Hand-over note: visit to the linear module maker

The customer is a specialist maker of machine components who sells through dealers to small machine builders. He wants a set of two covered ball screw linear modules, sold without motors, for Cartesian handling machines. Volume is 600 sets a year. Dealers stock them bare and machine builders fit them without help.

**What each must do, mounted level**
- First module: 200 mm stroke, 30 kg centred on the table.
- Second module: 160 mm stroke, 50 kg.
- 250 mm/s and 1,357 N of thrust at the table, from a 400 W servo (1.27 N m, 3,000 rpm).
- At least 5 mm of travel beyond each end of the stroke before a stop is touched.
- 4,000 km of travel at full payload and rated thrust.
- Position error over the stroke no more than 0.1 mm.

**Room**
- Both bodies the same length, at most 520 mm without motor.
- At most 125 mm wide and 95 mm high to the table.
- At most 14 kg for the two.

**What it meets**
- Motor: 60 mm servo flange, pilot 50, four M5 on a 70 circle, keyed shaft 14 x 30.
- Tooling plates: M5 holes in two rows 101 apart. From the table's middle they lie at 0, ±24.5 and ±42 (30 kg) or 0, ±39 and ±70 (50 kg).
- Machine frame: M5 screws from below, in two rows 70 apart, at any pitch.
- Limit sensors: M3 screws, adjustable along the side. Their vane needs two M3 holes 18 apart on each side of the table.

**Surroundings**
Dry workshop, no coolant. Chips and dropped screws from above must not reach the screw or the guides. The motor must be coupled, and the screw and guides regreased, with cover and payload in place.

**Their shop**
Milling, turning, drilling, sheet metal work and bench assembly in house. Outside suppliers do castings, profiles, mouldings, grinding, heat treatment and surface finishing, and dealers supply catalogue drive parts.

## Design

**What the motor fixes**

At 3,000 rpm, 250 mm/s needs a lead of 5 mm. With 85% efficiency assumed for screw, bearings, guides and wipers, thrust is 2π × 1.27 / 0.005 × 0.85 = 1,357 N. A lead of 10 would double the speed but leave 678 N, so it is out.

Stopping from full speed within 3 mm is 0.25² / (2 × 0.003) = 10.4 m/s², or 520 N for 50 kg. Rated thrust covers that; stopping the motor's rotor and the screw as well may take some of the servo's peak torque. The harder case is full thrust applied at table height, because it tips the carriage.

**Keeping chips out with a fixed cover**

A lid with two slots in its top gives a low table, but the slots open upward over the guides. I turn them sideways. A fixed cover, 80 wide, stands over a channel-shaped base, and the carriage's wings leave through a 6 mm gap at each side. The carriage then closes over the cover like a frame.

The price is height. The table lies at 85 and the screw at 46, so thrust has a lever of 39 mm.

**Guides for a short carriage**

Two size 15 rails lie 48 apart with the screw above and between them. Their blocks leave only 14 mm between them, and the nut's flange, 48 wide, hangs 8 mm below their tops, so the nut sits toward the motor. On the short carriage this puts the table's centre 35 mm ahead of the blocks.

The tipping moment is 1,357 × 0.039 + 300 × 0.035 = 63.4 N m.

- **One central rail, one heavy block:** 63.4/120 + 300/12,800 = 0.55 of its 100 km rating, so 100/0.55³ = about 600 km. It fails.
- **Two rails, one standard block each:** 31.7/68 + 150/9,860 = 0.48, about 900 km. It fails.
- **Two rails, one heavy block each:** 31.7/120 + 150/12,800 = 0.276, about 4,700 km. Chosen.

Four standard blocks would also last, but they need the long carriage, which makes the body about 507 long. That would still fit, but it spends length and two more blocks on life that the brief doesn't ask for.

The 50 kg table is longer anyway, so it gets four standard blocks in pairs 63.5 apart. The worst carries about 640 N against a rating of 9.86 kN.

**Where 470 mm goes**

From the motor face to the carriage at its stop is 103 mm: coupling, fixed bearing and buffer. The short module then adds a 108 carriage, 212 of travel, a 25 buffer and 22 of tail block and plate. The long one adds 150, 175, 20 and 22. Both make 470.

Overtravel is 6 mm at each end of the short module and 7.5 mm on the long. The short carriage's heavy blocks stand 17.3 mm out behind it, hence its taller tail buffers.

**Holding the screw**

The screw is a rolled 16 x 5, class C7, with a flanged nut. A face-to-face pair of 12 x 28 x 8 angular contact bearings takes thrust both ways. A cap clamps the outer rings, and a lock nut clamps the inner rings against a collar. At the tail a 10 x 26 x 8 ball bearing slides in a plain bore, so the screw can lengthen as it warms.

With a core of about 13 mm and 380 mm between bearings, whirl starts near 10,000 rpm even if both ends are taken as hinged.

Thrust acts 36 mm above the fixed block's foot, a moment of 49 N m. That loads the far two of its four M5 screws with about 890 N each. Two 6 mm dowels carry the shear: 1,357 / (2 × 28.3) = 24 MPa. One dowel sits in a slot across the module, so both share the thrust without fighting over their spacing.

**The carriage as a frame**

The payload stands on two pads over side walls 9.5 thick. The load runs down them, through wings 4 thick, into the core that holds nut and guide blocks. The wings have 1 mm of air above and below.

On the short carriage, thrust gives each wing 679 N × 31 mm, which peaks at 6 × 21,000 / 108² = 10.8 N/mm at the ends. With a 19.5 mm lever and the payload added, bending is about 90 MPa. That is roughly half the yield of 6063-T6, before any help from the deck. Thrust alone makes 79 MPa of it, and reverses; 6063-T6 bears only about 70 MPa in the long run. The holes for the outer guide screws pierce the wings and raise the stress locally. So the wings must be thickened downward and the base's sides lowered to match, for which 5 mm of air lies between its lips and the guide screws' heads. Fatigue under reversing full thrust is then to be tested.

**Three profiles, then milling**

1,200 modules a year use 540 m each of base and cover profile, and 155 m of carriage profile for both lengths. That justifies three extrusion dies in 6063-T6, which also serve other strokes. Milling a base from solid would start with a 5.8 kg block, and steel would break the mass limit.

The profiles give nut slots, screw ports and grease galleries free. Seats carry 0.5 mm of stock and are milled. One rail lies against a shoulder; the other shoulder stands back 0.5 mm, so the second rail follows the blocks.

End plates and bearing blocks are milled from 6061-T6 plate. Castings would still need the same bores and feet cut. Cap and collar are turned from free-cutting steel and blackened. The aluminium is anodised.

**Bought parts and cables**

Bought: screw and nut, rails, blocks, bearings, lock nut, circlip, jaw coupling (30 x 42, bores 14 and 10), polyurethane buffers, dowels, fixing screws, nuts, grease nipple, plugs and O-rings. No cable runs inside. The motor's lead goes straight to the machine, and sensors hang on square nuts in the side slot.

**Built from the motor end**

1. Fit bearings, cap and buffers to the fixed block. Run the guide blocks onto their rails and screw them under the carriage, through holes in its deck.
2. Fit screw and nut, collar, fixed block, lock nut, coupling and tail bearing.
3. Slide this group into the base. Dowel and screw the fixed block from below.
4. Slip on the tail block. Screw down the shouldered rail, then the other as the carriage runs over it.
5. Load the square nuts, then fit the motor plate, the cover through the carriage, and the tail plate.
6. Screw the tail block down with the carriage beside it, so that the nut centres it. The tail plate's two upper screws go in last.

In service, a hole in the cover stands over the motor hub's clamp screw. One nipple on the carriage's end, outside the cover, feeds the nut and every block.

**Check against the brief**

- **Strokes 200 and 160:** met.
- **Overtravel 5 mm:** met, 6 and 7.5.
- **Payloads 30 and 50 kg:** met by the guide figures above; payload alone stresses the wings by only 10 and 12 MPa.
- **250 mm/s:** met at 3,000 rpm.
- **1,357 N:** missed in lasting use by the short carriage, otherwise to be tested. The sum has nothing to spare, so all friction, with the stronger bearings and the brushes, must stay within 15% of the motor's torque, or 0.19 N m. The short carriage's wings miss it in lasting use until they are thickened.
- **Size:** met, 470 long, 110 wide, 85 high, against 520, 125 and 95.
- **Mass 14 kg:** to be weighed with the stronger bearings, their larger blocks and the brushes. Without them the estimate is 12.3 kg.
- **4,000 km at rated thrust:** missed. The guides reach about 4,700 km, but the thrust bearings do not. With a catalogue rating of about 5 kN, (5 / (0.76 × 1.357))³ million turns × 5 mm is roughly 600 km. They reach 4,000 km only if mean thrust stays below about 700 N. The pair must give way to 60° screw support bearings with an axial rating of at least 1.357 × ∛800 = 12.6 kN, and more to cover their preload. They need a larger fixed block, for which the body has 50 mm of length to spare, and a wider cap, whose recess already ends 0.5 mm from the buffers. Block, cap and buffers have to be laid out afresh, and the bearings' drag must be checked against the 85%. The screw's life is to be confirmed by its supplier.
- **Error 0.1 mm:** to be tested. The screw's own share is 0.052 mm in 300. The nut's play, the stretch under thrust and the screw's warming have to be added up against the rest.
- **Chips from above:** met for what falls straight down on screw and guides, missed for a small dropped screw that rolls in sideways through the 6 mm gaps. Brush strips must close both gaps round the wings. In the gap itself the bristles would have only 1 mm above and below the wings to fold into, so longer ones have to be worked out, with a holder in the 6.5 mm between the carriage's core and the cover; their drag and wear are to be tested. The 8 mm key hole stays open over the coupling and needs a plug.
- **Coupling the motor and greasing while closed:** met. How evenly the 1 mm ports share the grease is to be tested.
- **Motor, tooling, frame and sensor interfaces:** met, with pilot 50, four M5 on 70 and a keyed 14 bore; M5 table holes at the places asked, in rows 101 apart; M5 nut slots 70 apart below; M3 nuts in the side slot and vane holes 18 apart.

The trade-offs I accept are these. Fine dust can pass the brushes in the 6 mm side gaps. The screw runs back when unpowered, so upright use needs a motor with a brake. 
One hazard I don't accept. The buffers are sized for an overrun at rated thrust, but the first blow is harder than that thrust and is to be tested, and a servo left at peak torque would press about three times as hard. Buffers, tail block and its two M5 screws must be worked out for both, or the customer asked whether his manual can prescribe a torque limit.

**Short-lived thrust bearings and open side gaps**

The model that follows still has both, as well as the thin wings and the open key hole. Neither module can be released until the stronger bearings, the brushes, the thicker wings and the plug are in, and the hazard at the buffers is settled.

design.py (build123d, millimetres) builds the pieces and their assembly, and ends with product, the parts list, where each made piece names the folder of its shop programs. Its other words: bodies: what moves as one, the first standing still; joins: how the copies of a body hold; joints: a tree, each at 0 in the pose drawn; flexible: thin and springy; stops: copies that meet at the end of a range; couples: gears, screws, belts and cables; order: each copy with the way it comes from, and how far; show: about six seconds of the product at work; stands: false if it is held, hung or bolted down; mounted: what a wall, door or bench holds; part_of: the larger machine; carries: the load of its use; yearly: how many are made in a year; spec: the ratings, loads, sizes and flows of such a product; tools: tool points with their payload; unit: two parts of one bought reducer or screw; tolerances: datums, sizes and fits that matter, by piece. Part 1 of 2:

FILE: design.py
"""Two covered ball screw linear modules, 94 wide, for 60 mm servo motors: one with the short carriage, one with the long.

In a module, x runs from the motor flange to the tail, y from the screw's axis, z from the underside of the base.
"""
from math import cos, pi, radians, sin

from build123d import *


# Screws and edges
PITCH = {3: 0.5, 4: 0.7, 5: 0.8, 6: 1}
CLEARANCE = {3: 3.4, 4: 4.5, 5: 5.5}
COUNTERBORE = {4: 8, 5: 9.5}
HEAD_D = {4: 7, 5: 8.5}
KEY = {4: 3, 5: 4}
COUNTERSINK_M3 = 6.72  # ISO 10642
RUN_OUT = 3  # pitches drilled beyond a blind thread
EDGE = 0.4  # chamfer on edges and hole mouths
DEBURR = 0.3  # chamfer on the edges of inner pieces
LEAD_IN = 0.5  # chamfer on seats and pilots
DIE_R = 0.4  # least corner radius of the extrusions
SKIM = 0.5  # extruded stock on faces that are milled
FLUTE_R, FLUTE_DEPTH = 2, 0.2
FLUTE_PITCH = 2

# Module
LENGTH = 470
WIDTH = 94
AXIS_Z = 46
PLATE_T = 10
BODY_L = LENGTH - 2 * PLATE_T
FAR_MODULE = (382, 162, 0)  # motor flange of the second module, which lies the other way round

# Base
BASE_H = 51
BASE_TOP_R = 5
BASE_FOOT_R = 1.5
BASE_WALL = 4
LIP_Y, LIP_T = 32.5, 3
SEAT_Z = 10  # milled seat of rails, bearing blocks and motor plate
SHOULDER_Z = 12.5
RELIEF_X, RELIEF_W, RELIEF = 100, 20, 0.5  # the -y rail lies against its shoulder; the +y shoulder stands back, so that its rail follows the blocks
TROUGH_Y, TROUGH_Z = 14, 6
BASE_FLUTES = [z + k * FLUTE_PITCH for z in (10, 35) for k in range(5)]
SIDE_SLOT_Z = 5.5
SIDE_SLOT = dict(mouth=3.6, lip=1.5, width=5.9, depth=2.6)  # for DIN 562 M3 square nuts
FLOOR_SLOT_Y = 35
FLOOR_SLOT = dict(mouth=5.4, lip=2.5, width=8.5, depth=4.5)  # for DIN 557 M5 square nuts
FOOT_SCREW_Z = 5.5  # head seat of the M5 screws from below
SLOT_NUT_W, SLOT_NUT_T = 5.5, 1.8
SLOT_NUT_X = (223, 231, 263, 271)
FLOOR_NUT_W, FLOOR_NUT_T = 8, 4
FLOOR_NUT_X = [35 + 80 * k for k in range(6)]  # loaded before the end plates close the slots

# Guides, size 15: rail R1607, screwed from below; ball blocks R1622 and, heavy, R1623
RAIL_Y = 24
RAIL_W, RAIL_H, RAIL_L = 15, 16.2, 340
RAIL_HOLES = [20 + 60 * k for k in range(6)]
RAIL_THREAD, RAIL_LEAD_IN = 7.5, 0.8
SHOULDER_Y = RAIL_Y + RAIL_W / 2
GUIDE_W, GUIDE_H, GUIDE_GAP = 34, 24, 4.1
GUIDE = dict(piece="Guide block", length=58.2, body=39.2, port=23)  # C 9.86 kN, in pitch 68 N m, for 100 km
HEAVY_GUIDE = dict(piece="Heavy guide block", length=72.6, body=53.6, port=30.2)  # C 12.8 kN, in pitch 120 N m, for 100 km; 180 N m at rest
GUIDE_PATTERN = 26
GUIDE_THREAD = 6
GUIDE_PLAY = 0.03
GUIDE_TOP = SEAT_Z + GUIDE_H
GUIDE_HOLES = [(i * GUIDE_PATTERN / 2, j * GUIDE_PATTERN / 2) for i in (-1, 1) for j in (-1, 1)]

# Cover
COVER_W = 80
COVER_CROWN_Z, COVER_EAVE_Z, COVER_SKIRT_Z = 79, 76, 57
COVER_R = 4
COVER_WALL = 2.5
PORT_Y, PORT_Z = 17.5, 72  # screw ports for the end plates
PORT_SLIT, PORT_THREAD = 1.8, 13
RIB_W, RIB_Z = 10, 68
COVER_SCREW_X = 62
COVER_THREAD = 10  # in the fixed block
ACCESS_D = 8

# End plates
PLATE_FOOT_Z, PLATE_HIP_Z, PLATE_WAIST_Z = 1, 49.5, 55.5
PLATE_PROUD = 0.5  # beyond the cover
PLATE_RADII = dict(foot=1.5, hip=4, waist=6, eave=3)
PLATE_BORE_D, PLATE_BORE_DEPTH = 7.5, 4.5  # counterbores of the M4 screws
MOTOR_PILOT_D, MOTOR_PCD = 50, 70  # 60 mm servo flange: pilot 50 H7, 4 x M5
MOTOR_PILOT_L = 13.5
MOTOR_RELIEF_D = 53
MOTOR_BOSS_X, MOTOR_BOSS_Z = 24, 64
MOTOR_FOOT_X = 17.5
TAIL_PILOT_L, TAIL_PILOT_BORE = 1.5, 18  # a ring, clear of the screw's end
PILOT_PLAY = 0.05  # taken off spigots

# Bearing blocks
BLOCK_W = 2 * SHOULDER_Y - 0.1  # between the base's shoulders
SHOULDER_BAND, BLOCK_BAND = 0.035, 0.015  # plus or minus, on each shoulder and each flank of a block: they set both bearings on one line
BLOCK_R = 1
FOOT_THREAD = 13
FIXED_X, FIXED_L = 56, 32
FIXED_END = FIXED_X + FIXED_L
FIXED_FEET = (6, 26)
HUB_RELIEF_D, HUB_RELIEF = 33, 1.5  # keeps the block clear of the turning coupling
FIXED_BORE_D = 24  # passes the lock nut and its socket
TONGUE_W, TONGUE_Z = 24, 72  # between the cover's ribs
DOWEL_D, DOWEL_L, DOWEL_Z, DOWEL_DEPTH = 6, 16, 1, 8
DOWEL_LEAD_IN = 0.8
DOWEL_THREAD = 6  # M4, to draw the dowel when the screw is changed
DOWEL_PRESS_D = DOWEL_D - 0.02  # undersize reamer: tight in the base, H7 in the block
DOWEL_SLOT_BAND = 0.015  # plus or minus, on each flank of the slot that takes the +y dowel
DOWEL_SLOT_W, DOWEL_SLOT_RUN = DOWEL_D + 2 * DOWEL_SLOT_BAND, 1  # it points at the round hole: free in the dowels' distance, close along the thrust
TAIL_L, TAIL_Z, TAIL_FOOT = 12, 66, 5
TAIL_X = LENGTH - PLATE_T - TAIL_L
RAIL_END_GAP = 2  # the rails' sawn ends stand clear of the tail block
RAIL_X = TAIL_X - RAIL_END_GAP - RAIL_L

# Buffers: an overrun at full speed and rated thrust squeezes them 6 of a free 10 at the motor end, and 4 of a free 7.7 or more at the tail
BUFFER = dict(piece="Buffer", d=12, length=15, stud=4, stud_l=8)
TAIL_BUFFER = dict(piece="Tail buffer", d=20, length=20, stud=6, stud_l=10)
TALL_BUFFER = dict(TAIL_BUFFER, piece="Tall tail buffer", length=25)  # where the heavy guide blocks stand out behind the carriage
BUFFER_Y, BUFFER_Z, BUFFER_THREAD = 26, 60, 10
TAIL_BUFFER_Y, TAIL_BUFFER_Z = 21.5, 55.5

# Bearings, cap and collar
THRUST_BEARING = dict(bore=12, ring=17.1, outside=28)  # 7001
TAIL_BEARING = dict(bore=10, ring=15.1, outside=26)  # 6000
BEARING_W = 8
THRUST_BACK_D, THRUST_FRONT_D, SEAL_RECESS = 23, 25.5, 0.5  # the seals lie back inside the outer ring's wide and narrow face
COLLAR_D, COLLAR_L = 16, 5
COLLAR_BORE = THRUST_BEARING["bore"]  # H7
CAP_D, CAP_L, CAP_T, CAP_PCD = 45, 7, 4.2, 36
CAP_BORE, CAP_RELIEF_D, CAP_RELIEF = 16.5, 24, 1  # gap seal round the collar, clear of the inner ring
CAP_RECESS_D, CAP_RECESS = 46, 5  # 0.8 deeper than the flange: the spigot clamps even the narrowest pair of rings
CAP_THREAD = 9
LOCK_NUT_D, LOCK_NUT_FACE_D, LOCK_NUT_L = 21, 18, 7.6

# Ball screw SFNU1605
SCREW_D, LEAD = 16, 5
SCREW_X, DRIVE_D, LOCK_THREAD_L = 41, 10, 10
THRUST_X = FIXED_END - CAP_L - 2 * BEARING_W
SHOULDER_X = THRUST_X + 2 * BEARING_W + COLLAR_L
TAIL_BEARING_X = TAIL_X + LEAD_IN
TAIL_JOURNAL_D, TAIL_JOURNAL_L = TAIL_BEARING["bore"] + 0.01, 10.5  # m5
TAIL_SHOULDER_D = 13  # the ball track runs out in a chamfer, so that the shoulder meets only the 6000's inner ring
SCREW_END = TAIL_BEARING_X + TAIL_JOURNAL_L
FLATS_X, FLATS_L, FLATS_W = 438, 8, 13  # for the spanner that holds the screw against the lock nut
CLIP_GROOVE_D, CLIP_GROOVE_W, CLIP_T = 9.6, 1.1, 1  # DIN 471
NUT_D, NUT_BODY_L = 28, 35
NUT_FLANGE_D, NUT_FLATS, NUT_FLANGE_T, NUT_PCD = 48, 40, 10, 38
NUT_THREAD = 12

# Jaw coupling
COUPLING_D = 30
MOTOR_SHAFT_D = 14  # 60 mm servo: shaft 14 x 30
KEYWAY_W, KEYWAY_DEPTH = 5, 2.3  # for its key, DIN 6885
COUPLING_L, HUB_L, SPIDER_L, JAW_ROOT_D = 42, 16, 8, 16
COUPLING_X = FIXED_X - COUPLING_L  # its output hub stops on the screw's shoulder
CLAMP_X, CLAMP_Y = 5, 10
CLAMP_Z, CLAMP_SLIT, CLAMP_BORE_D = 4, 1, 7.5

# Carriages
CARRIAGE_W, TABLE_Z = 110, 85
PAD_Y, TABLE_HOLE_Y = 43.5, 50.5
TABLE_THREAD = 10
DECK_Z, DECK_T = 83, 2
WINDOW_Y, WINDOW_R = 45.5, 1.5
WING_Z, WING_T = 52, 4
CORE_Y, CORE_Z = 31, 65
FLANGE_Y, FLANGE_Z = 41, 39  # feet on the guide blocks
KEEL_Y, KEEL_Z, KEEL_R = 18, 27, 5
DATUM_Y = RAIL_Y - GUIDE_W / 2  # the keel is milled to a rib, on whose flanks the blocks' reference edges bear
CROSS_SLOT_W = 12  # the cutter runs out there, at the head of the rib
PASSAGE_D = 18
NUT_X, NUT_RECESS_D = NUT_FLANGE_T, NUT_FLANGE_D + 1  # the flange is sunk flush
NUT_SEAT_L = NUT_BODY_L + 2  # bored H7: it pilots the nut on the screw's line
CORE_SCREW_Z = 37  # head seat of the inner guide screws, whose heads clear the ball screw by 1
CARRIAGE_FLUTES = [75 - k * FLUTE_PITCH for k in range(11)]
VANE_PITCH, VANE_Z = 18, 56
VANE_THREAD = 5
# guides: from the tail end; table: holes from the middle; at: where the motor end stands in its module; greased: the nipple's side
SHORT = dict(name="Short", length=108, guides=(19,), table=(-42, -24.5, 0, 24.5, 42), at=176, stroke=200, payload=30,
             block=HEAVY_GUIDE, buffer=TALL_BUFFER, greased=1)
LONG = dict(name="Long", length=150, guides=(19, 82.5), table=(-70, -39, 0, 39, 70), at=179, stroke=160, payload=50,
            block=GUIDE, buffer=TAIL_BUFFER, greased=-1)
CARRIAGES = (SHORT, LONG)

# Grease ways: one nipple on the carriage's end, outside the cover, feeds the nut and every block with motor, cover and payload in place
NIPPLE_Y, NIPPLE_Z, NIPPLE_THREAD = (WINDOW_Y + CARRIAGE_W / 2) / 2, 56, 7
NIPPLE = dict(stud=5.5, flats=7, hexagon=3, neck=4, head=6.5, height=10, bore=2)  # DIN 71412 A
DUCT_D, DUCT_X, DUCT_Z = 2, 14, 54.2  # through the wing to the nearer gallery
DUCT_MOUTH_L, DUCT_THREAD = 7.5, 4.5  # shut by an M3 plug
GALLERY_Y, GALLERY_Z, GALLERY_THREAD = 18.5, 53.5, 8  # extruded; shut by the nut's flange and by M5 plugs
DUCT_L, NIPPLE_HOLE_L = CARRIAGE_W / 2 - GALLERY_Y - 1.5, DUCT_X + 4
CROSSOVER_X, CROSSOVER_W = 27, 5  # a groove over the nut's body joins the two galleries
CROSSOVER_Y, CROSSOVER_Z, CROSSOVER_D = 8.5, 51.5, 22
DROP_D, DROP_L, DROP_ANGLE = 3, 20, 15  # from each block's top port up to its gallery
GREASE_PORT_D = 1  # in nut and blocks: these narrow ports share the grease out
O_RING_BORE, O_RING_CORD, O_RING_SEAT = 4, 1, 0.8
O_RING_D = O_RING_BORE + 2 * O_RING_CORD
PLUG_SUNK = 0.3

SIDES = (-1, 1)
DOWN = (Align.CENTER, Align.CENTER, Align.MAX)
UP = (Align.CENTER, Align.CENTER, Align.MIN)
STANDING = (Align.CENTER, Align.MIN)


def bolt_circle(diameter, angles=(45, 135, 225, 315), height=AXIS_Z):
    """(y, z) of holes round the screw's axis."""
    return [(diameter / 2 * cos(radians(a)), height + diameter / 2 * sin(radians(a))) for a in angles]


def pair(y, z):
    return [(side * y, z) for side in SIDES]


MOTOR_HOLES = bolt_circle(MOTOR_PCD)
CAP_HOLES = bolt_circle(CAP_PCD)
NUT_ANGLES = (-45, 0, 45, 135, 180, 225)
NUT_HOLES = bolt_circle(NUT_PCD, NUT_ANGLES)
PORTS = pair(PORT_Y, PORT_Z)
TAIL_HOLES = pair(PORT_Y, AXIS_Z)
BUFFERS = pair(BUFFER_Y, BUFFER_Z)
TAIL_BUFFERS = pair(TAIL_BUFFER_Y, TAIL_BUFFER_Z)
GALLERIES = pair(GALLERY_Y, GALLERY_Z)
FEET_X = (MOTOR_FOOT_X, *(FIXED_X + x for x in FIXED_FEET), TAIL_X + TAIL_FOOT)
RAIL_SCREW_X = tuple(RAIL_X + x for x in RAIL_HOLES)
DOWEL_X = FIXED_X + FIXED_L / 2


def guide_centres(carriage):
    return [(carriage["length"] - back, side * RAIL_Y) for back in carriage["guides"] for side in SIDES]


def guide_screws(carriage):
    """Head seats: the inner screws sink into the core, the outer ones stand on the feet."""
    return [(x + dx, y + dy, CORE_SCREW_Z if abs(y + dy) < CORE_Y else FLANGE_Z) for x, y in guide_centres(carriage) for dx, dy in GUIDE_HOLES]


def guide_seat_start(carriage):
    return carriage["length"] - max(carriage["guides"]) - round(carriage["block"]["length"] / 2 + 2)


def guide_ports(carriage):
    """The grease port in the top of each block's return cap, on its motor side."""
    return [(x - carriage["block"]["port"], y) for x, y in guide_centres(carriage)]


def drop_way(y):
    """Up and inward from the port at y."""
    return Vector(0, -y / RAIL_Y * sin(radians(DROP_ANGLE)), cos(radians(DROP_ANGLE)))


def cover_mouth(y):
    """The chamfer of a hole in the cover's crown, measured from the crown's top."""
    return round(EDGE + (COVER_CROWN_Z - COVER_EAVE_Z) * (2 * y / COVER_W) ** 2, 1)


# Features

def facing(way, points):
    """Places on a face that looks that way."""
    return Locations(*[Plane(point, z_dir=way).location for point in points])


def end_face(x, way, points):
    """Places (y, z) on an end face at x, which looks to the tail (1) or to the motor (-1)."""
    return facing((way, 0, 0), [(x, y, z) for y, z in points])


def drilled(diameter, depth, mouth=0):
    Cylinder(diameter / 2, depth, align=DOWN, mode=Mode.SUBTRACT)
    if mouth:
        Cone(diameter / 2, diameter / 2 + mouth, mouth, align=DOWN, mode=Mode.SUBTRACT)


def tapped(size, depth, mouth=EDGE):
    drilled(size - PITCH[size], depth + RUN_OUT * PITCH[size])
    drilled(size, depth, mouth)


def symmetric_outline(corners, crown=None):
    """A section from the corners (y, z, radius) of its right half, bottom to top; closed by an arc through the crown, if it has one."""
    right = [(y, z) for y, z, _ in corners]
    left = [(-y, z) for y, z in reversed(right)]
    with BuildSketch() as outline:
        with BuildLine():
            Polyline(*left, *right)
            if crown:
                ThreePointArc(right[-1], (0, crown), left[0])
            else:
                Line(right[-1], left[0])
        make_face()
        for y, z, radius in corners:
            if radius:
                fillet([v for v in outline.vertices() if abs(abs(v.X) - y) + abs(v.Y - z) < 0.01], radius)
    return outline.sketch


def t_slot(mouth, lip, width, depth):
    """Opens downward at the origin."""
    return symmetric_outline([(mouth / 2 + 1, -1, 0), (mouth / 2 + 1, 0, 0), (mouth / 2, 0, DIE_R), (mouth / 2, lip, DIE_R),
                              (width / 2, lip, DIE_R), (width / 2, lip + depth, DIE_R)])


# Sections

def base_section():
    side, inside = WIDTH / 2, WIDTH / 2 - BASE_WALL
    channel = symmetric_outline([
        (side, 0, BASE_FOOT_R), (side, BASE_H, BASE_TOP_R), (LIP_Y, BASE_H, 1), (LIP_Y, BASE_H - LIP_T, 1), (inside, BASE_H - LIP_T, 2),
        (inside, SHOULDER_Z, 2), (SHOULDER_Y + LEAD_IN, SHOULDER_Z, DIE_R), (SHOULDER_Y - SKIM, SHOULDER_Z - LEAD_IN - SKIM, DIE_R),
        (SHOULDER_Y - SKIM, SEAT_Z + SKIM, DIE_R), (TROUGH_Y, SEAT_Z + SKIM, DIE_R), (TROUGH_Y, TROUGH_Z, 3)])
    side_slot, floor_slot = t_slot(**SIDE_SLOT), t_slot(**FLOOR_SLOT)
    with BuildSketch() as section:
        add(channel)
        with Locations(*[Location((s * side, SIDE_SLOT_Z), s * 90) for s in SIDES]):
            add(side_slot, mode=Mode.SUBTRACT)
        with Locations(*pair(FLOOR_SLOT_Y, 0)):
            add(floor_slot, mode=Mode.SUBTRACT)
        with Locations(*[place for z in BASE_FLUTES for place in pair(side + FLUTE_R - FLUTE_DEPTH, z)]):
            Circle(FLUTE_R, mode=Mode.SUBTRACT)
    return section.sketch


def cover_section():
    side, inside = COVER_W / 2, COVER_W / 2 - COVER_WALL
    outside = symmetric_outline([(side, COVER_SKIRT_Z, 0), (side, COVER_EAVE_Z, COVER_R)], COVER_CROWN_Z)
    hollow = symmetric_outline([(inside, COVER_SKIRT_Z, 0), (inside, COVER_EAVE_Z - COVER_WALL, 2)], COVER_CROWN_Z - COVER_WALL)
    with BuildSketch() as section:
        add(outside)
        add(hollow, mode=Mode.SUBTRACT)
        with Locations(*pair(PORT_Y, RIB_Z)):
            Rectangle(RIB_W, COVER_CROWN_Z - COVER_WALL - RIB_Z, align=STANDING)
        fillet([v for v in section.vertices() if abs(v.X) < PORT_Y + RIB_W and v.Y > PORT_Z], 1.5)
        with Locations(*PORTS):
            Circle((4 - PITCH[4]) / 2, mode=Mode.SUBTRACT)
            Rectangle(PORT_SLIT, PORT_Z - RIB_Z, align=(Align.CENTER, Align.MAX), mode=Mode.SUBTRACT)
        fillet(section.vertices().filter_by_position(Axis.Y, COVER_SKIRT_Z - 1, RIB_Z + 1), 0.6)
    return section.sketch


def carriage_section():
    side, sole, top = CARRIAGE_W / 2, GUIDE_TOP - SKIM, TABLE_Z + SKIM
    outside = symmetric_outline([
        (KEEL_Y, KEEL_Z, KEEL_R), (KEEL_Y, sole, 1), (FLANGE_Y, sole, DIE_R), (FLANGE_Y, FLANGE_Z, DIE_R), (CORE_Y, FLANGE_Z, 1), (CORE_Y, WING_Z, 1),
        (side, WING_Z, DIE_R), (side, top, DIE_R), (PAD_Y, top, DIE_R), (PAD_Y, DECK_Z, DIE_R)])
    window = symmetric_outline([(CORE_Y, CORE_Z, 2), (CORE_Y, WING_Z + WING_T, WINDOW_R), (WINDOW_Y, WING_Z + WING_T, WINDOW_R),
                                (WINDOW_Y, DECK_Z - DECK_T, WINDOW_R)])
    with BuildSketch() as section:
        add(outside)
        add(window, mode=Mode.SUBTRACT)
        with Locations((0, AXIS_Z)):
            Circle(PASSAGE_D / 2, mode=Mode.SUBTRACT)
        with Locations(*GALLERIES):
            Circle((5 - PITCH[5]) / 2, mode=Mode.SUBTRACT)
        with Locations(*[place for z in CARRIAGE_FLUTES for place in pair(side + FLUTE_R - FLUTE_DEPTH, z)]):
            Circle(FLUTE_R, mode=Mode.SUBTRACT)
    return section.sketch


def plate_outline():
    side, upper, r = WIDTH / 2, COVER_W / 2 + PLATE_PROUD, PLATE_RADII
    return symmetric_outline([(side, PLATE_FOOT_Z, r["foot"]), (side, PLATE_HIP_Z, r["hip"]), (upper, PLATE_WAIST_Z, r["waist"]),
                              (upper, COVER_EAVE_Z + PLATE_PROUD, r["eave"])], COVER_CROWN_Z + PLATE_PROUD)


def block_outline(top):
    """What stands on the base's seat, between its shoulders."""
    return symmetric_outline([(BLOCK_W / 2, SEAT_Z, BLOCK_R), (BLOCK_W / 2, top, BLOCK_R)])


def dowel_slot():
    """On the fixed block's foot."""
    with BuildSketch(Plane.XY.offset(SEAT_Z)) as slot:
        with Locations((DOWEL_X - FIXED_X, RAIL_Y)):
            SlotCenterToCenter(DOWEL_SLOT_RUN, DOWEL_SLOT_W, rotation=90)
    return slot.sketch


def rail_section(play=0):
    side, waist = RAIL_W / 2 + play, RAIL_W / 2 - 2 + play
    return symmetric_outline([(side, 0, 0), (side, 7, 0), (waist, 9, 0), (waist, 10.5, 0), (side, 12.5, 0), (side, RAIL_H - 1.5, 0), (side - 1.5, RAIL_H + play, 0)])


# Made pieces

def make_base():
    section = base_section()
    with BuildPart() as base:
        extrude(Plane.YZ * section, BODY_L, dir=(1, 0, 0))
        with Locations((BODY_L / 2, 0, SEAT_Z)):
            Box(BODY_L, 2 * SHOULDER_Y, SHOULDER_Z, align=UP, mode=Mode.SUBTRACT)
        with BuildSketch(Plane.XY.offset(SEAT_Z)):
            with Locations(((RELIEF_X + TAIL_X) / 2 - PLATE_T, SHOULDER_Y + RELIEF - RELIEF_W / 2)):
                SlotCenterToCenter(TAIL_X - RELIEF_X, RELIEF_W)
        extrude(amount=SHOULDER_Z, mode=Mode.SUBTRACT)
        with facing((0, 0, -1), [(x - PLATE_T, s * RAIL_Y, 0) for x in FEET_X + RAIL_SCREW_X for s in SIDES]):
            drilled(CLEARANCE[5], SEAT_Z)
            drilled(COUNTERBORE[5], FOOT_SCREW_Z)
        with facing((0, 0, -1), [(DOWEL_X - PLATE_T, s * RAIL_Y, 0) for s in SIDES]):
            drilled(DOWEL_PRESS_D, SEAT_Z, DOWEL_LEAD_IN)
    return base.part


def make_cover():
    section = cover_section()
    with BuildPart() as cover:
        extrude(Plane.YZ * section, BODY_L, dir=(1, 0, 0))
        for x, way in ((0, -1), (BODY_L, 1)):
            with end_face(x, way, PORTS):
                drilled(4, PORT_THREAD)
        with Locations(*[(COVER_SCREW_X - PLATE_T, s * PORT_Y, COVER_CROWN_Z) for s in SIDES]):
            drilled(CLEARANCE[4], COVER_CROWN_Z - RIB_Z)
            drilled(COUNTERBORE[4], COVER_CROWN_Z - PORT_Z, cover_mouth(PORT_Y))
        with Locations((COUPLING_X + CLAMP_X - PLATE_T, CLAMP_Y, COVER_CROWN_Z)):  # key hole: the motor hub's clamp screw is turned up under it
            drilled(ACCESS_D, COVER_CROWN_Z - RIB_Z, cover_mouth(CLAMP_Y))
    return cover.part


def make_carriage(carriage):
    length, greased, section, seat = carriage["length"], carriage["greased"], carriage_section(), guide_seat_start(carriage)
    with BuildPart() as body:
        extrude(Plane.YZ * section, length, dir=(1, 0, 0))
        with Locations((length / 2, 0, TABLE_Z)):
            Box(length, CARRIAGE_W, SKIM, align=UP, mode=Mode.SUBTRACT)
        with Locations(*[((seat + length) / 2, y, z) for y, z in pair(DATUM_Y + FLANGE_Y / 2, GUIDE_TOP)]):
            Box(length - seat, FLANGE_Y, GUIDE_TOP - KEEL_Z, align=DOWN, mode=Mode.SUBTRACT)
        with Locations((seat + CROSS_SLOT_W / 2, 0, GUIDE_TOP)):
            Box(CROSS_SLOT_W, CARRIAGE_W, GUIDE_TOP - KEEL_Z, align=DOWN, mode=Mode.SUBTRACT)
        with end_face(0, -1, [(0, AXIS_Z)]):
            drilled(NUT_RECESS_D, NUT_X, EDGE)
        with end_face(NUT_X, -1, [(0, AXIS_Z)]):
            drilled(NUT_D, NUT_SEAT_L, LEAD_IN)
        with end_face(NUT_X, -1, NUT_HOLES):
            tapped(5, NUT_THREAD)
        with end_face(NUT_X, -1, GALLERIES):
            drilled(O_RING_D, O_RING_SEAT)
        with end_face(length, 1, GALLERIES):
            drilled(5, GALLERY_THREAD, EDGE)
        with BuildSketch(Plane.YZ.offset(CROSSOVER_X)):
            with Locations((0, CROSSOVER_Z)):
                SlotCenterToCenter(2 * CROSSOVER_Y, CROSSOVER_D)
        extrude(amount=CROSSOVER_W, mode=Mode.SUBTRACT)
        for x, y in guide_ports(carriage):
            with facing(drop_way(y), [(x, y, GUIDE_TOP)]):
                Cylinder(DROP_D / 2, 2 * DROP_L, mode=Mode.SUBTRACT)
        with end_face(0, -1, [(greased * NIPPLE_Y, NIPPLE_Z)]):
            drilled(5 - PITCH[5], NIPPLE_HOLE_L)
            drilled(5, NIPPLE_THREAD, EDGE)
        with facing((0, greased, 0), [(DUCT_X, greased * CARRIAGE_W / 2, DUCT_Z)]):
            drilled(DUCT_D, DUCT_L)
            drilled(3 - PITCH[3], DUCT_MOUTH_L)
            drilled(3, DUCT_THREAD)
        for head_z in (CORE_SCREW_Z, FLANGE_Z):
            with Locations(*[(x, y, DECK_Z) for x, y, z in guide_screws(carriage) if z == head_z]):
                drilled(CLEARANCE[4], DECK_Z - GUIDE_TOP)
                drilled(COUNTERBORE[4], DECK_Z - head_z, EDGE)
        with Locations(*[(length / 2 + x, s * TABLE_HOLE_Y, TABLE_Z) for x in carriage["table"] for s in SIDES]):
            tapped(5, TABLE_THREAD)
        for side in SIDES:
            with facing((0, side, 0), [((length + s * VANE_PITCH) / 2, side * CARRIAGE_W / 2, VANE_Z) for s in SIDES]):
                tapped(3, VANE_THREAD, mouth=0)
    return body.part


def make_short_carriage():
    return make_carriage(SHORT)


def make_long_carriage():
    return make_carriage(LONG)


def make_motor_plate():
    outline, boss = plate_outline(), block_outline(MOTOR_BOSS_Z)
    with BuildPart() as plate:
        extrude(Plane.YZ * outline, PLATE_T, dir=(1, 0, 0))
        chamfer(plate.faces().filter_by(Axis.X).edges(), EDGE)
        extrude(Plane.YZ.offset(PLATE_T) * boss, MOTOR_BOSS_X - PLATE_T, dir=(1, 0, 0))
        chamfer(plate.faces().sort_by(Axis.X)[-1].edges(), LEAD_IN)
        with end_face(0, -1, [(0, AXIS_Z)]):
            drilled(MOTOR_PILOT_D, MOTOR_PILOT_L, LEAD_IN)
        with end_face(MOTOR_BOSS_X, 1, [(0, AXIS_Z)]):
            drilled(MOTOR_RELIEF_D, MOTOR_BOSS_X - MOTOR_PILOT_L)
        with end_face(0, -1, MOTOR_HOLES):
            tapped(5, PLATE_T)
        with end_face(0, -1, PORTS):
            drilled(CLEARANCE[4], PLATE_T)
            drilled(PLATE_BORE_D, PLATE_BORE_DEPTH, EDGE)
        with facing((0, 0, -1), [(MOTOR_FOOT_X, s * RAIL_Y, SEAT_Z) for s in SIDES]):
            tapped(5, FOOT_THREAD)
    return plate.part


def make_tail_plate():
    outline = plate_outline()
    with BuildPart() as plate:
        extrude(Plane.YZ * outline, PLATE_T, dir=(1, 0, 0))
        chamfer(plate.faces().filter_by(Axis.X).edges(), EDGE)
        with end_face(PLATE_T, 1, [(0, AXIS_Z)]):  # pilot in the tail block's bore
            Cylinder((TAIL_BEARING["outside"] - PILOT_PLAY) / 2, TAIL_PILOT_L, align=UP)
        chamfer(plate.faces().sort_by(Axis.X)[-1].edges(), EDGE)
        with end_face(PLATE_T + TAIL_PILOT_L, 1, [(0, AXIS_Z)]):
            drilled(TAIL_PILOT_BORE, TAIL_PILOT_L)
        with end_face(0, -1, PORTS + TAIL_HOLES):
            drilled(CLEARANCE[4], PLATE_T)
            drilled(PLATE_BORE_D, PLATE_BORE_DEPTH, EDGE)
    return plate.part


def make_fixed_block():
    outline, slot = block_outline(TONGUE_Z), dowel_slot()
    with BuildPart() as block:
        extrude(Plane.YZ * outline, FIXED_L, dir=(1, 0, 0))
        chamfer(block.faces().filter_by(Axis.X).edges(), DEBURR)
        with Locations(*[(FIXED_L / 2, s * (TONGUE_W + BLOCK_W) / 2, RIB_Z) for s in SIDES]):  # rebates for the cover's ribs
            Box(FIXED_L, BLOCK_W, TONGUE_Z - RIB_Z, align=UP, mode=Mode.SUBTRACT)
        with end_face(0, -1, [(0, AXIS_Z)]):
            drilled(HUB_RELIEF_D, HUB_RELIEF, EDGE)
        with end_face(HUB_RELIEF, -1, [(0, AXIS_Z)]):
            drilled(FIXED_BORE_D, FIXED_L, LEAD_IN)
        with end_face(FIXED_L, 1, [(0, AXIS_Z)]):
            drilled(CAP_RECESS_D, CAP_RECESS, EDGE)
        with end_face(FIXED_L - CAP_RECESS, 1, [(0, AXIS_Z)]):
            drilled(THRUST_BEARING["outside"], FIXED_END - CAP_RECESS - THRUST_X, LEAD_IN)
        with end_face(FIXED_L - CAP_RECESS, 1, CAP_HOLES):
            tapped(3, CAP_THREAD)
        with end_face(FIXED_L, 1, BUFFERS):
            tapped(BUFFER["stud"], BUFFER_THREAD)
        with Locations(*[(COVER_SCREW_X - FIXED_X, s * PORT_Y, RIB_Z) for s in SIDES]):
            tapped(4, COVER_THREAD)
        with facing((0, 0, -1), [(x, s * RAIL_Y, SEAT_Z) for x in FIXED_FEET for s in SIDES]):
            tapped(5, FOOT_THREAD)
        with facing((0, 0, -1), [(DOWEL_X - FIXED_X, s * RAIL_Y, SEAT_Z) for s in SIDES]):
            drilled(DOWEL_D - 0.2, DOWEL_DEPTH + 1)
        with facing((0, 0, -1), [(DOWEL_X - FIXED_X, -RAIL_Y, SEAT_Z)]):
            drilled(DOWEL_D, DOWEL_DEPTH, EDGE)
        extrude(slot, DOWEL_DEPTH, mode=Mode.SUBTRACT)
        chamfer(block.edges(Select.LAST).group_by(Axis.Z)[0], EDGE)
    return block.part


def make_tail_block():
    outline = block_outline(TAIL_Z)
    with BuildPart() as block:
        extrude(Plane.YZ * outline, TAIL_L, dir=(1, 0, 0))
        chamfer(block.faces().filter_by(Axis.X).edges(), LEAD_IN)
        for x, way in ((0, -1), (TAIL_L, 1)):  # a plain bore: the tail bearing floats as the screw warms
            with end_face(x, way, [(0, AXIS_Z)]):
                drilled(TAIL_BEARING["outside"], TAIL_L, LEAD_IN)
        with end_face(0, -1, TAIL_BUFFERS):
            tapped(TAIL_BUFFER["stud"], TAIL_L)
        with end_face(TAIL_L, 1, TAIL_HOLES):
            tapped(4, TAIL_L)
        with facing((0, 0, -1), [(TAIL_FOOT, s * RAIL_Y, SEAT_Z) for s in SIDES]):
            tapped(5, FOOT_THREAD)
    return block.part


def make_bearing_cap():
    with BuildPart() as cap:
        Cylinder(CAP_D / 2, CAP_T, align=DOWN)
        chamfer(cap.edges().filter_by(GeomType.CIRCLE), EDGE)
        Cylinder((THRUST_BEARING["outside"] - PILOT_PLAY) / 2, CAP_L, align=DOWN)
        chamfer(cap.edges().sort_by(Axis.Z)[0], DEBURR)
        drilled(CAP_BORE, CAP_L, DEBURR)
        with facing((0, 0, -1), [(0, 0, -CAP_L)]):
            drilled(CAP_RELIEF_D, CAP_RELIEF)
        with Locations(*bolt_circle(CAP_PCD, height=0)):
            drilled(CLEARANCE[3], CAP_T, (COUNTERSINK_M3 - CLEARANCE[3]) / 2)
    return cap.part


def make_collar():
    with BuildPart() as collar:
        Cylinder(COLLAR_D / 2, COLLAR_L, align=UP)
        Hole(COLLAR_BORE / 2)
        chamfer(collar.edges().filter_by(GeomType.CIRCLE), DEBURR)
    return collar.part


# Bought pieces

def make_rail():
    section = rail_section()
    with BuildPart() as rail:
        extrude(Plane.YZ * section, RAIL_L, dir=(1, 0, 0))
        chamfer(rail.faces().filter_by(Axis.X).edges(), RAIL_LEAD_IN)
        with facing((0, 0, -1), [(x, 0, 0) for x in RAIL_HOLES]):
            tapped(5, RAIL_THREAD)
    return rail.part


def make_guide_block(guide=GUIDE):
    track = rail_section(GUIDE_PLAY)
    with BuildPart() as block:
        with Locations((0, 0, GUIDE_GAP)):
            Box(guide["length"], GUIDE_W - 1, GUIDE_H - GUIDE_GAP - 0.1, align=UP)  # return caps and wipers
            chamfer(block.edges().filter_by(Axis.X).group_by(Axis.Z)[-1], 1)
            Box(guide["body"], GUIDE_W, GUIDE_H - GUIDE_GAP, align=UP)
            chamfer(block.edges().filter_by(Axis.X).group_by(Axis.Z)[-1], LEAD_IN)
        extrude(Plane.YZ * track, guide["length"], both=True, mode=Mode.SUBTRACT)
        with Locations((-guide["port"], 0, GUIDE_H)):
            drilled(O_RING_D, O_RING_SEAT)
            drilled(GREASE_PORT_D, GUIDE_H - RAIL_H)
        with Locations(*[(x, y, GUIDE_H) for x, y in GUIDE_HOLES]):
            drilled(4, GUIDE_THREAD)
    return block.part


def make_heavy_guide_block():
    return make_guide_block(HEAVY_GUIDE)


def make_ball_screw():
    """Along x, from the module's motor flange; the ball track is left plain"""
    groove, journal = TAIL_BEARING_X + BEARING_W, TAIL_JOURNAL_D
    steps = [(SCREW_X, DRIVE_D), (FIXED_X, THRUST_BEARING["bore"]), (SHOULDER_X, SCREW_D), (TAIL_BEARING_X, journal),
             (groove, CLIP_GROOVE_D), (groove + CLIP_GROOVE_W, journal), (SCREW_END, 0)]
    with BuildPart() as screw:
        with BuildSketch():
            Polygon((SCREW_X, 0), *[(x, d / 2) for (start, d), (end, _) in zip(steps, steps[1:]) for x in (start, end)], steps[-1], align=None)
        revolve(axis=Axis.X)
        rims = screw.edges().filter_by(GeomType.CIRCLE).sort_by(Axis.X)
        chamfer([rims[0], rims[-1]], LEAD_IN)
        track_ends = screw.edges().filter_by(GeomType.CIRCLE).group_by(SortBy.RADIUS)[-1]
        chamfer(track_ends.sort_by(Axis.X)[-1], (SCREW_D - TAIL_SHOULDER_D) / 2)
        with Locations(*[(FLATS_X, s * (FLATS_W + SCREW_D) / 2) for s in SIDES]):
            Box(FLATS_L, SCREW_D, SCREW_D, mode=Mode.SUBTRACT)
    return screw.part


def make_ball_nut():
    with BuildPart() as nut:
        with BuildSketch(Plane.YZ):
            Circle((NUT_D - 0.02) / 2)  # g6
        extrude(amount=NUT_BODY_L)
        chamfer(nut.faces().sort_by(Axis.X)[-1].edges(), LEAD_IN)
        with BuildSketch(Plane.YZ):
            Circle(NUT_FLANGE_D / 2)
            Rectangle(NUT_FLANGE_D, NUT_FLATS, mode=Mode.INTERSECT)
            with Locations(*bolt_circle(NUT_PCD, NUT_ANGLES, height=0)):
                Circle(CLEARANCE[5] / 2, mode=Mode.SUBTRACT)
        extrude(amount=-NUT_FLANGE_T)
        port = Vector(0, GALLERY_Y, GALLERY_Z - AXIS_Z)  # in the flange's seating face, and from there in to the balls
        with facing((1, 0, 0), [port]):
            drilled(GREASE_PORT_D, NUT_FLANGE_T / 2 + GREASE_PORT_D)
        with facing(-port, [(-NUT_FLANGE_T / 2, 0, 0)]):
            drilled(3 * GREASE_PORT_D, port.length + GREASE_PORT_D)
        with Locations(Plane.YZ):
            Hole(SCREW_D / 2 + 0.1)
    return nut.part


def make_inner_ring(bore, ring, outside):
    with BuildPart() as inner:
        Cylinder(ring / 2, BEARING_W, align=UP)
        Hole(bore / 2)
    return inner.part


def make_outer_ring(bore, ring, outside):
    with BuildPart() as outer:
        Cylinder(outside / 2, BEARING_W, align=UP)
        chamfer(outer.edges().filter_by(GeomType.CIRCLE), 0.3)
        Hole(ring / 2 + 0.05)
    return outer.part


def make_thrust_outer_ring():
    """Its narrow face, which meets the other bearing's, lies on z = 0."""
    plain = make_outer_ring(**THRUST_BEARING)
    with BuildPart() as outer:
        add(plain)
        with facing((0, 0, -1), [(0, 0, 0)]):
            drilled(THRUST_FRONT_D, SEAL_RECESS)
        with Locations((0, 0, BEARING_W)):
            drilled(THRUST_BACK_D, SEAL_RECESS)
    return outer.part


def make_lock_nut():
    with BuildPart() as nut:
        Cylinder(LOCK_NUT_D / 2, LOCK_NUT_L, align=DOWN)
        chamfer(nut.edges().filter_by(GeomType.CIRCLE), (LOCK_NUT_D - LOCK_NUT_FACE_D) / 2)
        Hole(THRUST_BEARING["bore"] / 2)
        with PolarLocations(LOCK_NUT_D / 2, 4):
            Box(2.8, 3, LOCK_NUT_L, align=DOWN, mode=Mode.SUBTRACT)
    return nut.part


def make_circlip():
    with BuildPart() as clip:
        with BuildSketch():
            with Locations((0, -0.3)):
                Circle(6.3)
            with Locations((0, 5.5)):
                RectangleRounded(6.4, 3.4, 1.4)
            Circle(CLIP_GROOVE_D / 2, mode=Mode.SUBTRACT)
            Rectangle(1, 8, align=STANDING, mode=Mode.SUBTRACT)
            with Locations(*pair(1.8, 5.9)):
                Circle(0.6, mode=Mode.SUBTRACT)
        extrude(amount=CLIP_T)
    return clip.part


def jaws(count):
    """Sectors of 30 degrees between the spider's ring and the coupling's rim."""
    with BuildSketch() as sectors:
        with PolarLocations(0, count, start_angle=60):
            Polygon((0, 0), *bolt_circle(2 * COUPLING_D, (-15, 15), height=0), align=None)
        Circle(COUPLING_D / 2, mode=Mode.INTERSECT)
        Circle(JAW_ROOT_D / 2, mode=Mode.SUBTRACT)
    return sectors.sketch


def make_hub(bore, keyway=False):
    claws = jaws(3)
    with BuildPart() as hub:
        with BuildSketch(Plane.YZ):
            Circle(COUPLING_D / 2)
            Circle(bore / 2, mode=Mode.SUBTRACT)
        extrude(amount=HUB_L)
        chamfer(hub.faces().sort_by(Axis.X)[0].edges(), LEAD_IN)
        extrude(Plane.YZ.offset(HUB_L) * claws, (COUPLING_L + SPIDER_L) / 2 - HUB_L, dir=(1, 0, 0))
        if keyway:
            Box(HUB_L, KEYWAY_W, bore / 2 + KEYWAY_DEPTH, align=(Align.MIN, Align.CENTER, Align.MIN), mode=Mode.SUBTRACT)
        Box(HUB_L, COUPLING_D, CLAMP_SLIT, align=(Align.MIN, Align.MIN, Align.CENTER), mode=Mode.SUBTRACT)
        with Locations((CLAMP_X, CLAMP_Y, CLAMP_Z)):
            Cylinder(CLAMP_BORE_D / 2, COUPLING_D, align=UP, mode=Mode.SUBTRACT)
            drilled(CLEARANCE[4], CLAMP_Z)
            drilled(4, COUPLING_D)
    return hub.part


def make_spider():
    claws = jaws(6)
    with BuildPart() as spider:
        with BuildSketch(Plane.YZ):
            Circle(COUPLING_D / 2 - 0.2)
            Circle(DRIVE_D / 2, mode=Mode.SUBTRACT)
            add(claws, mode=Mode.SUBTRACT)
        extrude(amount=SPIDER_L / 2, both=True)
    return spider.part


def make_buffer(sizes=BUFFER):
    with BuildPart() as buffer:
        Cylinder(sizes["d"] / 2, sizes["length"], align=UP)
        fillet(buffer.edges().sort_by(Axis.Z)[-1], 1)
        Cylinder(sizes["stud"] / 2, sizes["stud_l"], align=DOWN)
    return buffer.part


def make_grease_nipple():
    """Its check ball is left out"""
    with BuildPart() as nipple:
        with BuildSketch():
            RegularPolygon(NIPPLE["flats"] / 2, 6, major_radius=False)
        extrude(amount=NIPPLE["hexagon"])
        Cylinder(5 / 2, NIPPLE["stud"], align=DOWN)
        Cylinder(NIPPLE["neck"] / 2, NIPPLE["height"] - NIPPLE["head"] / 2, align=UP)
        with Locations((0, 0, NIPPLE["height"])):
            Sphere(NIPPLE["head"] / 2, align=DOWN)
        Hole(NIPPLE["bore"] / 2)
    return nipple.part


def make_o_ring():
    with BuildPart() as ring:
        Torus((O_RING_BORE + O_RING_CORD) / 2, O_RING_CORD / 2)
    return ring.part


def make_set_screw(size, length):
    with BuildPart() as screw:
        Cylinder(size / 2, length, align=DOWN)
        chamfer(screw.edges().sort_by(Axis.Z)[0], 0.12 * size)
        with BuildSketch():
            RegularPolygon(size / 4, 6, major_radius=False)
        extrude(amount=-0.4 * length, mode=Mode.SUBTRACT)
    return screw.part


def make_square_nut(size, width, thickness):
    with BuildPart() as nut:
        Box(width, width, thickness, align=UP)
        Hole(size / 2)
    return nut.part


def make_dowel():
    with BuildPart() as dowel:
        Cylinder(DOWEL_D / 2, DOWEL_L, align=UP)
        chamfer(dowel.edges().filter_by(GeomType.CIRCLE), EDGE)
        with facing((0, 0, -1), [(0, 0, 0)]):
            tapped(4, DOWEL_THREAD, mouth=0)
    return dowel.part


def make_cap_screw(size, length):
    with BuildPart() as screw:
        Cylinder(HEAD_D[size] / 2, size, align=UP)
        Cylinder(size / 2, length, align=DOWN)
        rims = screw.edges().filter_by(GeomType.CIRCLE).sort_by(Axis.Z)
        chamfer([rims[0], rims[-1]], size / 10)
        with BuildSketch(Plane.XY.offset(size)):
            RegularPolygon(KEY[size] / 2, 6, major_radius=False)
        extrude(amount=-0.55 * size, mode=Mode.SUBTRACT)
    return screw.part


def make_countersunk_screw(length):
    with BuildPart() as screw:
        Cone(1.5, COUNTERSINK_M3 / 2, (COUNTERSINK_M3 - 3) / 2, align=DOWN)
        Cylinder(1.5, length, align=DOWN)
        chamfer(screw.edges().sort_by(Axis.Z)[0], 0.3)
        with BuildSketch():
            RegularPolygon(1, 6, major_radius=False)
        extrude(amount=-1.3, mode=Mode.SUBTRACT)
    return screw.part


def along(x, y=0, z=AXIS_Z, way=1):
    """Lays a round piece's z axis along the module, toward the tail (1) or the motor (-1)."""
    return Location((x, y, z), (0, 90 * way, 0))

MODULES = (Location(), Location(FAR_MODULE, (0, 0, 180)))
SLIDES = [(module * Pos(carriage["at"], 0, 0), carriage) for module, carriage in zip(MODULES, CARRIAGES)]

if __name__ == "__main__":
    base, cover, motor_plate, tail_plate = make_base(), make_cover(), make_motor_plate(), make_tail_plate()
    fixed_block, tail_block, bearing_cap, collar = make_fixed_block(), make_tail_block(), make_bearing_cap(), make_collar()
    rail, guide_block, heavy_guide_block = make_rail(), make_guide_block(), make_heavy_guide_block()
    ball_screw, ball_nut = make_ball_screw(), make_ball_nut()
    thrust_inner, thrust_outer = make_inner_ring(**THRUST_BEARING), make_thrust_outer_ring()
    tail_inner, tail_outer = make_inner_ring(**TAIL_BEARING), make_outer_ring(**TAIL_BEARING)
    motor_hub, screw_hub, spider = make_hub(MOTOR_SHAFT_D, keyway=True), make_hub(DRIVE_D), make_spider()
    lock_nut, circlip, dowel = make_lock_nut(), make_circlip(), make_dowel()
    buffer, tail_buffer, tall_buffer = make_buffer(), make_buffer(TAIL_BUFFER), make_buffer(TALL_BUFFER)
    grease_nipple, o_ring, gallery_plug, duct_plug = make_grease_nipple(), make_o_ring(), make_set_screw(5, 6), make_set_screw(3, 3)
    slot_nut, mounting_nut = make_square_nut(3, SLOT_NUT_W, SLOT_NUT_T), make_square_nut(5, FLOOR_NUT_W, FLOOR_NUT_T)
    m4x8, m4x10, m4x12, m4x16 = (make_cap_screw(4, length) for length in (8, 10, 12, 16))
    m5x10, m5x16, m5x20 = (make_cap_screw(5, length) for length in (10, 16, 20))
    m3x12_countersunk = make_countersunk_screw(12)

    coupling = Location((COUPLING_X, 0, AXIS_Z), (-90, 0, 0))  # the motor hub's slit points down
    hubs = (coupling, coupling * Location((COUPLING_L, 0, 0), (0, 0, 180)))
    thrust_pair = [along(THRUST_X + BEARING_W, way=way) for way in SIDES]  # face to face
    in_slot = Location((0, SIDE_SLOT["lip"] - WIDTH / 2 + DIE_R, SIDE_SLOT_Z - (SIDE_SLOT["width"] - SLOT_NUT_W) / 2), (-90, 0, 0))

    assembly = Compound(children=[
        *[m * Pos(PLATE_T, 0, 0) * base for m in MODULES],  # Base
        *[m * Pos(PLATE_T, 0, 0) * cover for m in MODULES],  # Cover
        *[m * motor_plate for m in MODULES],  # Motor plate
        *[m * Location((LENGTH, 0, 0), (0, 0, 180)) * tail_plate for m in MODULES],  # Tail plate
        *[m * Pos(FIXED_X, 0, 0) * fixed_block for m in MODULES],  # Fixed block
        *[m * Pos(TAIL_X, 0, 0) * tail_block for m in MODULES],  # Tail block
        *[m * along(FIXED_END) * bearing_cap for m in MODULES],  # Bearing cap
        *[m * along(SHOULDER_X - COLLAR_L) * collar for m in MODULES],  # Collar
        SLIDES[0][0] * make_short_carriage(),  # Short carriage-1
        SLIDES[1][0] * make_long_carriage(),  # Long carriage-1
        *[m * Pos(RAIL_X, s * RAIL_Y, SEAT_Z) * rail for m in MODULES for s in SIDES],  # Rail
        *[SLIDES[0][0] * Pos(x, y, SEAT_Z) * heavy_guide_block for x, y in guide_centres(SHORT)],  # Heavy guide block
        *[SLIDES[1][0] * Pos(x, y, SEAT_Z) * guide_block for x, y in guide_centres(LONG)],  # Guide block
        *[m * Pos(0, 0, AXIS_Z) * ball_screw for m in MODULES],  # Ball screw
        *[at * Pos(NUT_X, 0, AXIS_Z) * ball_nut for at, c in SLIDES],  # Ball nut
        *[m * place * thrust_inner for m in MODULES for place in thrust_pair],  # Thrust bearing inner ring
        *[m * place * thrust_outer for m in MODULES for place in thrust_pair],  # Thrust bearing outer ring
        *[m * along(TAIL_BEARING_X) * tail_inner for m in MODULES],  # Tail bearing inner ring
        *[m * along(TAIL_BEARING_X) * tail_outer for m in MODULES],  # Tail bearing outer ring
        *[m * along(THRUST_X) * lock_nut for m in MODULES],  # Lock nut
        *[m * along(TAIL_BEARING_X + BEARING_W) * circlip for m in MODULES],  # Circlip
        *[m * hubs[0] * motor_hub for m in MODULES],  # Coupling input hub
        *[m * hubs[1] * screw_hub for m in MODULES],  # Coupling output hub
        *[m * coupling * Pos(COUPLING_L / 2, 0, 0) * spider for m in MODULES],  # Coupling spider
        *[m * hub * Pos(CLAMP_X, CLAMP_Y, CLAMP_Z) * m4x12 for m in MODULES for hub in hubs],  # Clamp screw
        *[m * along(FIXED_END, y, z) * buffer for m in MODULES for y, z in BUFFERS],  # Buffer
        *[MODULES[0] * along(TAIL_X, y, z, -1) * tall_buffer for y, z in TAIL_BUFFERS],  # Tall tail buffer
        *[MODULES[1] * along(TAIL_X, y, z, -1) * tail_buffer for y, z in TAIL_BUFFERS],  # Tail buffer
        *[at * along(0, c["greased"] * NIPPLE_Y, NIPPLE_Z, -1) * grease_nipple for at, c in SLIDES],  # Grease nipple
        *[at * Location((DUCT_X, c["greased"] * (CARRIAGE_W / 2 - PLUG_SUNK), DUCT_Z), (-90 * c["greased"], 0, 0)) * duct_plug for at, c in SLIDES],  # Duct plug
        *[at * along(c["length"] - PLUG_SUNK, y, z) * gallery_plug for at, c in SLIDES for y, z in GALLERIES],  # Gallery plug
        *[at * along(NUT_X + O_RING_SEAT / 2, y, z) * o_ring for at, c in SLIDES for y, z in GALLERIES],  # Flange O-ring
        *[at * Pos(x, y, GUIDE_TOP - O_RING_SEAT / 2) * o_ring for at, c in SLIDES for x, y in guide_ports(c)],  # Guide O-ring
        *[m * Pos(x, 0, 0) * in_slot * slot_nut for m in MODULES for x in SLOT_NUT_X],  # Slot nut
        *[m * Pos(x, s * FLOOR_SLOT_Y, FLOOR_SLOT["lip"]) * mounting_nut for m in MODULES for s in SIDES for x in FLOOR_NUT_X],  # Mounting nut
        *[m * Pos(DOWEL_X, s * RAIL_Y, DOWEL_Z) * dowel for m in MODULES for s in SIDES],  # Dowel
        *[m * Location((x, s * RAIL_Y, FOOT_SCREW_Z), (180, 0, 0)) * m5x10 for m in MODULES for s in SIDES for x in RAIL_SCREW_X],  # Rail screw
        *[m * Location((x, s * RAIL_Y, FOOT_SCREW_Z), (180, 0, 0)) * m5x16 for m in MODULES for x in FEET_X for s in SIDES],  # Base screw
        *[at * Pos(x, y, z) * m4x8 for at, c in SLIDES for x, y, z in guide_screws(c) if z == CORE_SCREW_Z],  # Inner guide screw
        *[at * Pos(x, y, z) * m4x10 for at, c in SLIDES for x, y, z in guide_screws(c) if z == FLANGE_Z],  # Outer guide screw
        *[at * along(NUT_X - NUT_FLANGE_T, y, z, -1) * m5x20 for at, c in SLIDES for y, z in NUT_HOLES],  # Flange screw
        *[m * along(FIXED_END, y, z) * m3x12_countersunk for m in MODULES for y, z in CAP_HOLES],  # Cap screw
        *[m * Pos(COVER_SCREW_X, y, z) * m4x12 for m in MODULES for y, z in PORTS],  # Cover screw
        *[m * along(PLATE_BORE_DEPTH, y, z, -1) * m4x16 for m in MODULES for y, z in PORTS],  # Front screw
        *[m * along(LENGTH - PLATE_BORE_DEPTH, y, z) * m4x16 for m in MODULES for y, z in PORTS + TAIL_HOLES],  # Tail screw
    ])


class Module:
    """The copies, joints and order of assembly of one of the two modules."""

    COUNTS = {"Rail": 2, "Thrust bearing inner ring": 2, "Thrust bearing outer ring": 2, "Clamp screw": 2, "Dowel": 2,
              "Buffer": len(BUFFERS), "Slot nut": len(SLOT_NUT_X), "Rail screw": 2 * len(RAIL_HOLES), "Base screw": 2 * len(FEET_X),
              "Flange screw": len(NUT_HOLES), "Cap screw": len(CAP_HOLES), "Cover screw": len(PORTS), "Front screw": len(PORTS),
              "Tail screw": len(PORTS + TAIL_HOLES), "Mounting nut": 2 * len(FLOOR_NUT_X), "Gallery plug": len(GALLERIES), "Flange O-ring": len(GALLERIES)}
    PER_GUIDE = {"Guide O-ring": 1, "Inner guide screw": 2, "Outer guide screw": 2}

    def __init__(self, index):
        self.index, self.sizes = index, CARRIAGES[index]
        self.name = self.sizes["name"].lower()
        self.carriage = f"{self.sizes['name']} carriage-1"
        self.blocks = [f"{self.sizes['block']['piece']}-{k + 1}" for k in range(len(guide_centres(self.sizes)))]
        self.tail_buffers = [f"{self.sizes['buffer']['piece']}-{k + 1}" for k in range(len(TAIL_BUFFERS))]
        self.slide, self.screw = f"{self.name} slide", f"{self.name} screw"
        self.to_tail, self.to_motor = ([1, 0, 0], [-1, 0, 0])[::-1 if index else 1]
        # From buffer to buffer: the stroke, and at each end an overtravel of 6 (short) or 7.5 (long); the servo stops from full speed within 3
        self.range = [FIXED_END + BUFFER["length"] - self.sizes["at"], TAIL_X - self.sizes["buffer"]["length"] - self.sizes["length"] - self.sizes["at"]]
        self.table = self.point(self.sizes["at"] + self.sizes["length"] / 2, TABLE_Z)

    def point(self, x, z):
        return [round(v, 3) for v in (MODULES[self.index] * Pos(x, 0, z)).position]

    def to_side(self, side):
        return [0, side * self.to_tail[0], 0]

    def in_stroke(self, share):
        """The slide's place at that share of its stroke."""
        return sum(self.range) / 2 + (share - 0.5) * self.sizes["stroke"]

    def all(self, *pieces):
        names = []
        for piece in pieces:
            counts = [self.PER_GUIDE[piece] * len(guide_centres(c)) if piece in self.PER_GUIDE else self.COUNTS.get(piece, 1) for c in CARRIAGES]
            names += [f"{piece}-{sum(counts[:self.index]) + k + 1}" for k in range(counts[self.index])]
        return names

    def one(self, piece, k=0):
        return self.all(piece)[k]

    def bodies(self):
        return {self.slide: [self.carriage, *self.blocks, *self.all("Inner guide screw", "Outer guide screw", "Ball nut", "Flange screw",
                                                                    "Grease nipple", "Duct plug", "Gallery plug", "Flange O-ring", "Guide O-ring")],
                self.screw: self.all("Ball screw", "Collar", "Thrust bearing inner ring", "Tail bearing inner ring", "Lock nut", "Circlip",
                                     "Coupling input hub", "Coupling output hub", "Coupling spider", "Clamp screw")}

    def joins(self):
        screw = self.one("Ball screw")
        return [[self.one("Tail bearing inner ring"), screw, "press"],  # the thrust pair is a push fit, held by the lock nut
                *[[dowel, self.one("Base"), "press"] for dowel in self.all("Dowel")],
                *[[nut, self.one("Base"), "rests"] for nut in self.all("Slot nut", "Mounting nut")],  # captive, and free to slide along their slots
                [self.one("Coupling output hub"), screw, "clamp"]]

    def joints(self):
        return [{"name": self.slide, "type": "slide", "on": "frame", "moves": self.slide, "at": self.point(self.sizes["at"], AXIS_Z), "axis": self.to_tail, "range": self.range},
                {"name": self.screw, "type": "hinge", "on": "frame", "moves": self.screw, "at": self.point(THRUST_X + BEARING_W, AXIS_Z), "axis": self.to_motor,
                 "range": [turned(end) for end in self.range]}]

    def stops(self):
        return [{"joint": self.slide, "at": end, "between": [self.carriage, buffer]} for end, buffer in zip(self.range, (self.one("Buffer"), self.tail_buffers[0]))]

    def order(self):
        """Every screw is driven tight at its own step. Those inside and the buffers' studs take medium thread locker; nipple and plugs take sealant."""
        def put(copies, way, travel):
            return {"put": copies, "from": way, "travel": travel}

        up, down, tail, motor, all_, one = [0, 0, 1], [0, 0, -1], self.to_tail, self.to_motor, self.all, self.one
        support, drive, tail_end, *guides = (f"{self.name} {group}" for group in ("support", "drive", "tail", "master guide", "second guide"))
        feet, rail_screws, tail_screws = all_("Base screw"), all_("Rail screw"), all_("Tail screw")
        return [
            put(all_("Base"), up, 100),
            {"group": support, "steps": [
                {"put": all_("Fixed block")},
                *[put([one("Thrust bearing inner ring", k), one("Thrust bearing outer ring", k)], tail, 30) for k in range(2)],  # narrow faces together
                put(all_("Bearing cap"), tail, 15),
                put(all_("Cap screw"), tail, 20),
                put(all_("Buffer"), tail, 15)]},
            *[{"group": guide, "steps": [
                {"put": [one("Rail", k)]},
                *[put([block], motor, RAIL_L) for block in self.blocks[k::2]],
                put(all_("Guide O-ring")[k::2], up, 5)]} for k, guide in enumerate(guides)],
            {"group": drive, "steps": [
                {"put": [self.carriage]},
                put(all_("Gallery plug"), tail, 10),
                put(all_("Duct plug"), self.to_side(self.sizes["greased"]), 10),
                put(all_("Grease nipple"), motor, 10),
                *[put([f"@{guide}"], down, 20) for guide in guides],
                put(all_("Inner guide screw", "Outer guide screw"), up, 65),  # with the blocks pressed to the rib
                put(all_("Flange O-ring"), motor, 15),
                put(all_("Ball screw", "Ball nut"), motor, 300),
                put(all_("Flange screw"), motor, 160),
                put(all_("Collar"), motor, 60),
                put([f"@{support}"], motor, 80),
                put(all_("Lock nut"), motor, 30),
                put(all_("Coupling output hub", "Coupling spider", "Coupling input hub"), motor, 25),
                put(all_("Clamp screw"), self.to_side(1), 30),
                put(all_("Tail bearing inner ring", "Tail bearing outer ring"), tail, 20),
                put(all_("Circlip"), tail, 10)]},
            {"put": [f"@{drive}"], "path": [[0, 0, SHOULDER_Z - SEAT_Z + 1], [LENGTH * v for v in motor]]},  # in above the shoulders, then down between their chamfers
            put(all_("Dowel"), down, 25),
            put(feet[2:-2], down, 25),
            {"group": tail_end, "steps": [{"put": all_("Tail block")}, put(self.tail_buffers, motor, 15)]},
            put([f"@{tail_end}"], tail, 45),
            put(rail_screws[:len(RAIL_HOLES)], down, 25),  # with the master rail pressed to its shoulder
            put(rail_screws[len(RAIL_HOLES):], down, 25),  # each as the carriage is run over it
            put(all_("Slot nut", "Mounting nut"), motor, LENGTH),
            put(all_("Motor plate"), motor, 25),
            put(feet[:2], down, 25),
            put(all_("Cover"), tail, LENGTH),
            put(all_("Cover screw"), up, 25),
            put(all_("Front screw"), motor, 25),
            put(all_("Tail plate"), tail, 15),
            put(tail_screws[len(PORTS):], tail, 25),  # with the plate's upper holes on the cover's ports; they draw the loose block to the plate
            put(feet[-2:], down, 25),  # with the plate pressed to the base's end and the carriage at the tail, so that the nut centres the block
            put(tail_screws[:len(PORTS)], tail, 25)]


def turned(travel):
    """Degrees of the screw for a travel of the carriage."""
    return travel * 360 / LEAD


def made(folder, material, finish, **more):
    return {"folder": folder, "material": material, "finish": finish, **more}


def thread(size, start, end, male=False, pitch=None):
    return {"male": male, "d": size, "pitch": pitch or PITCH[size], "from": list(start), "to": list(end)}
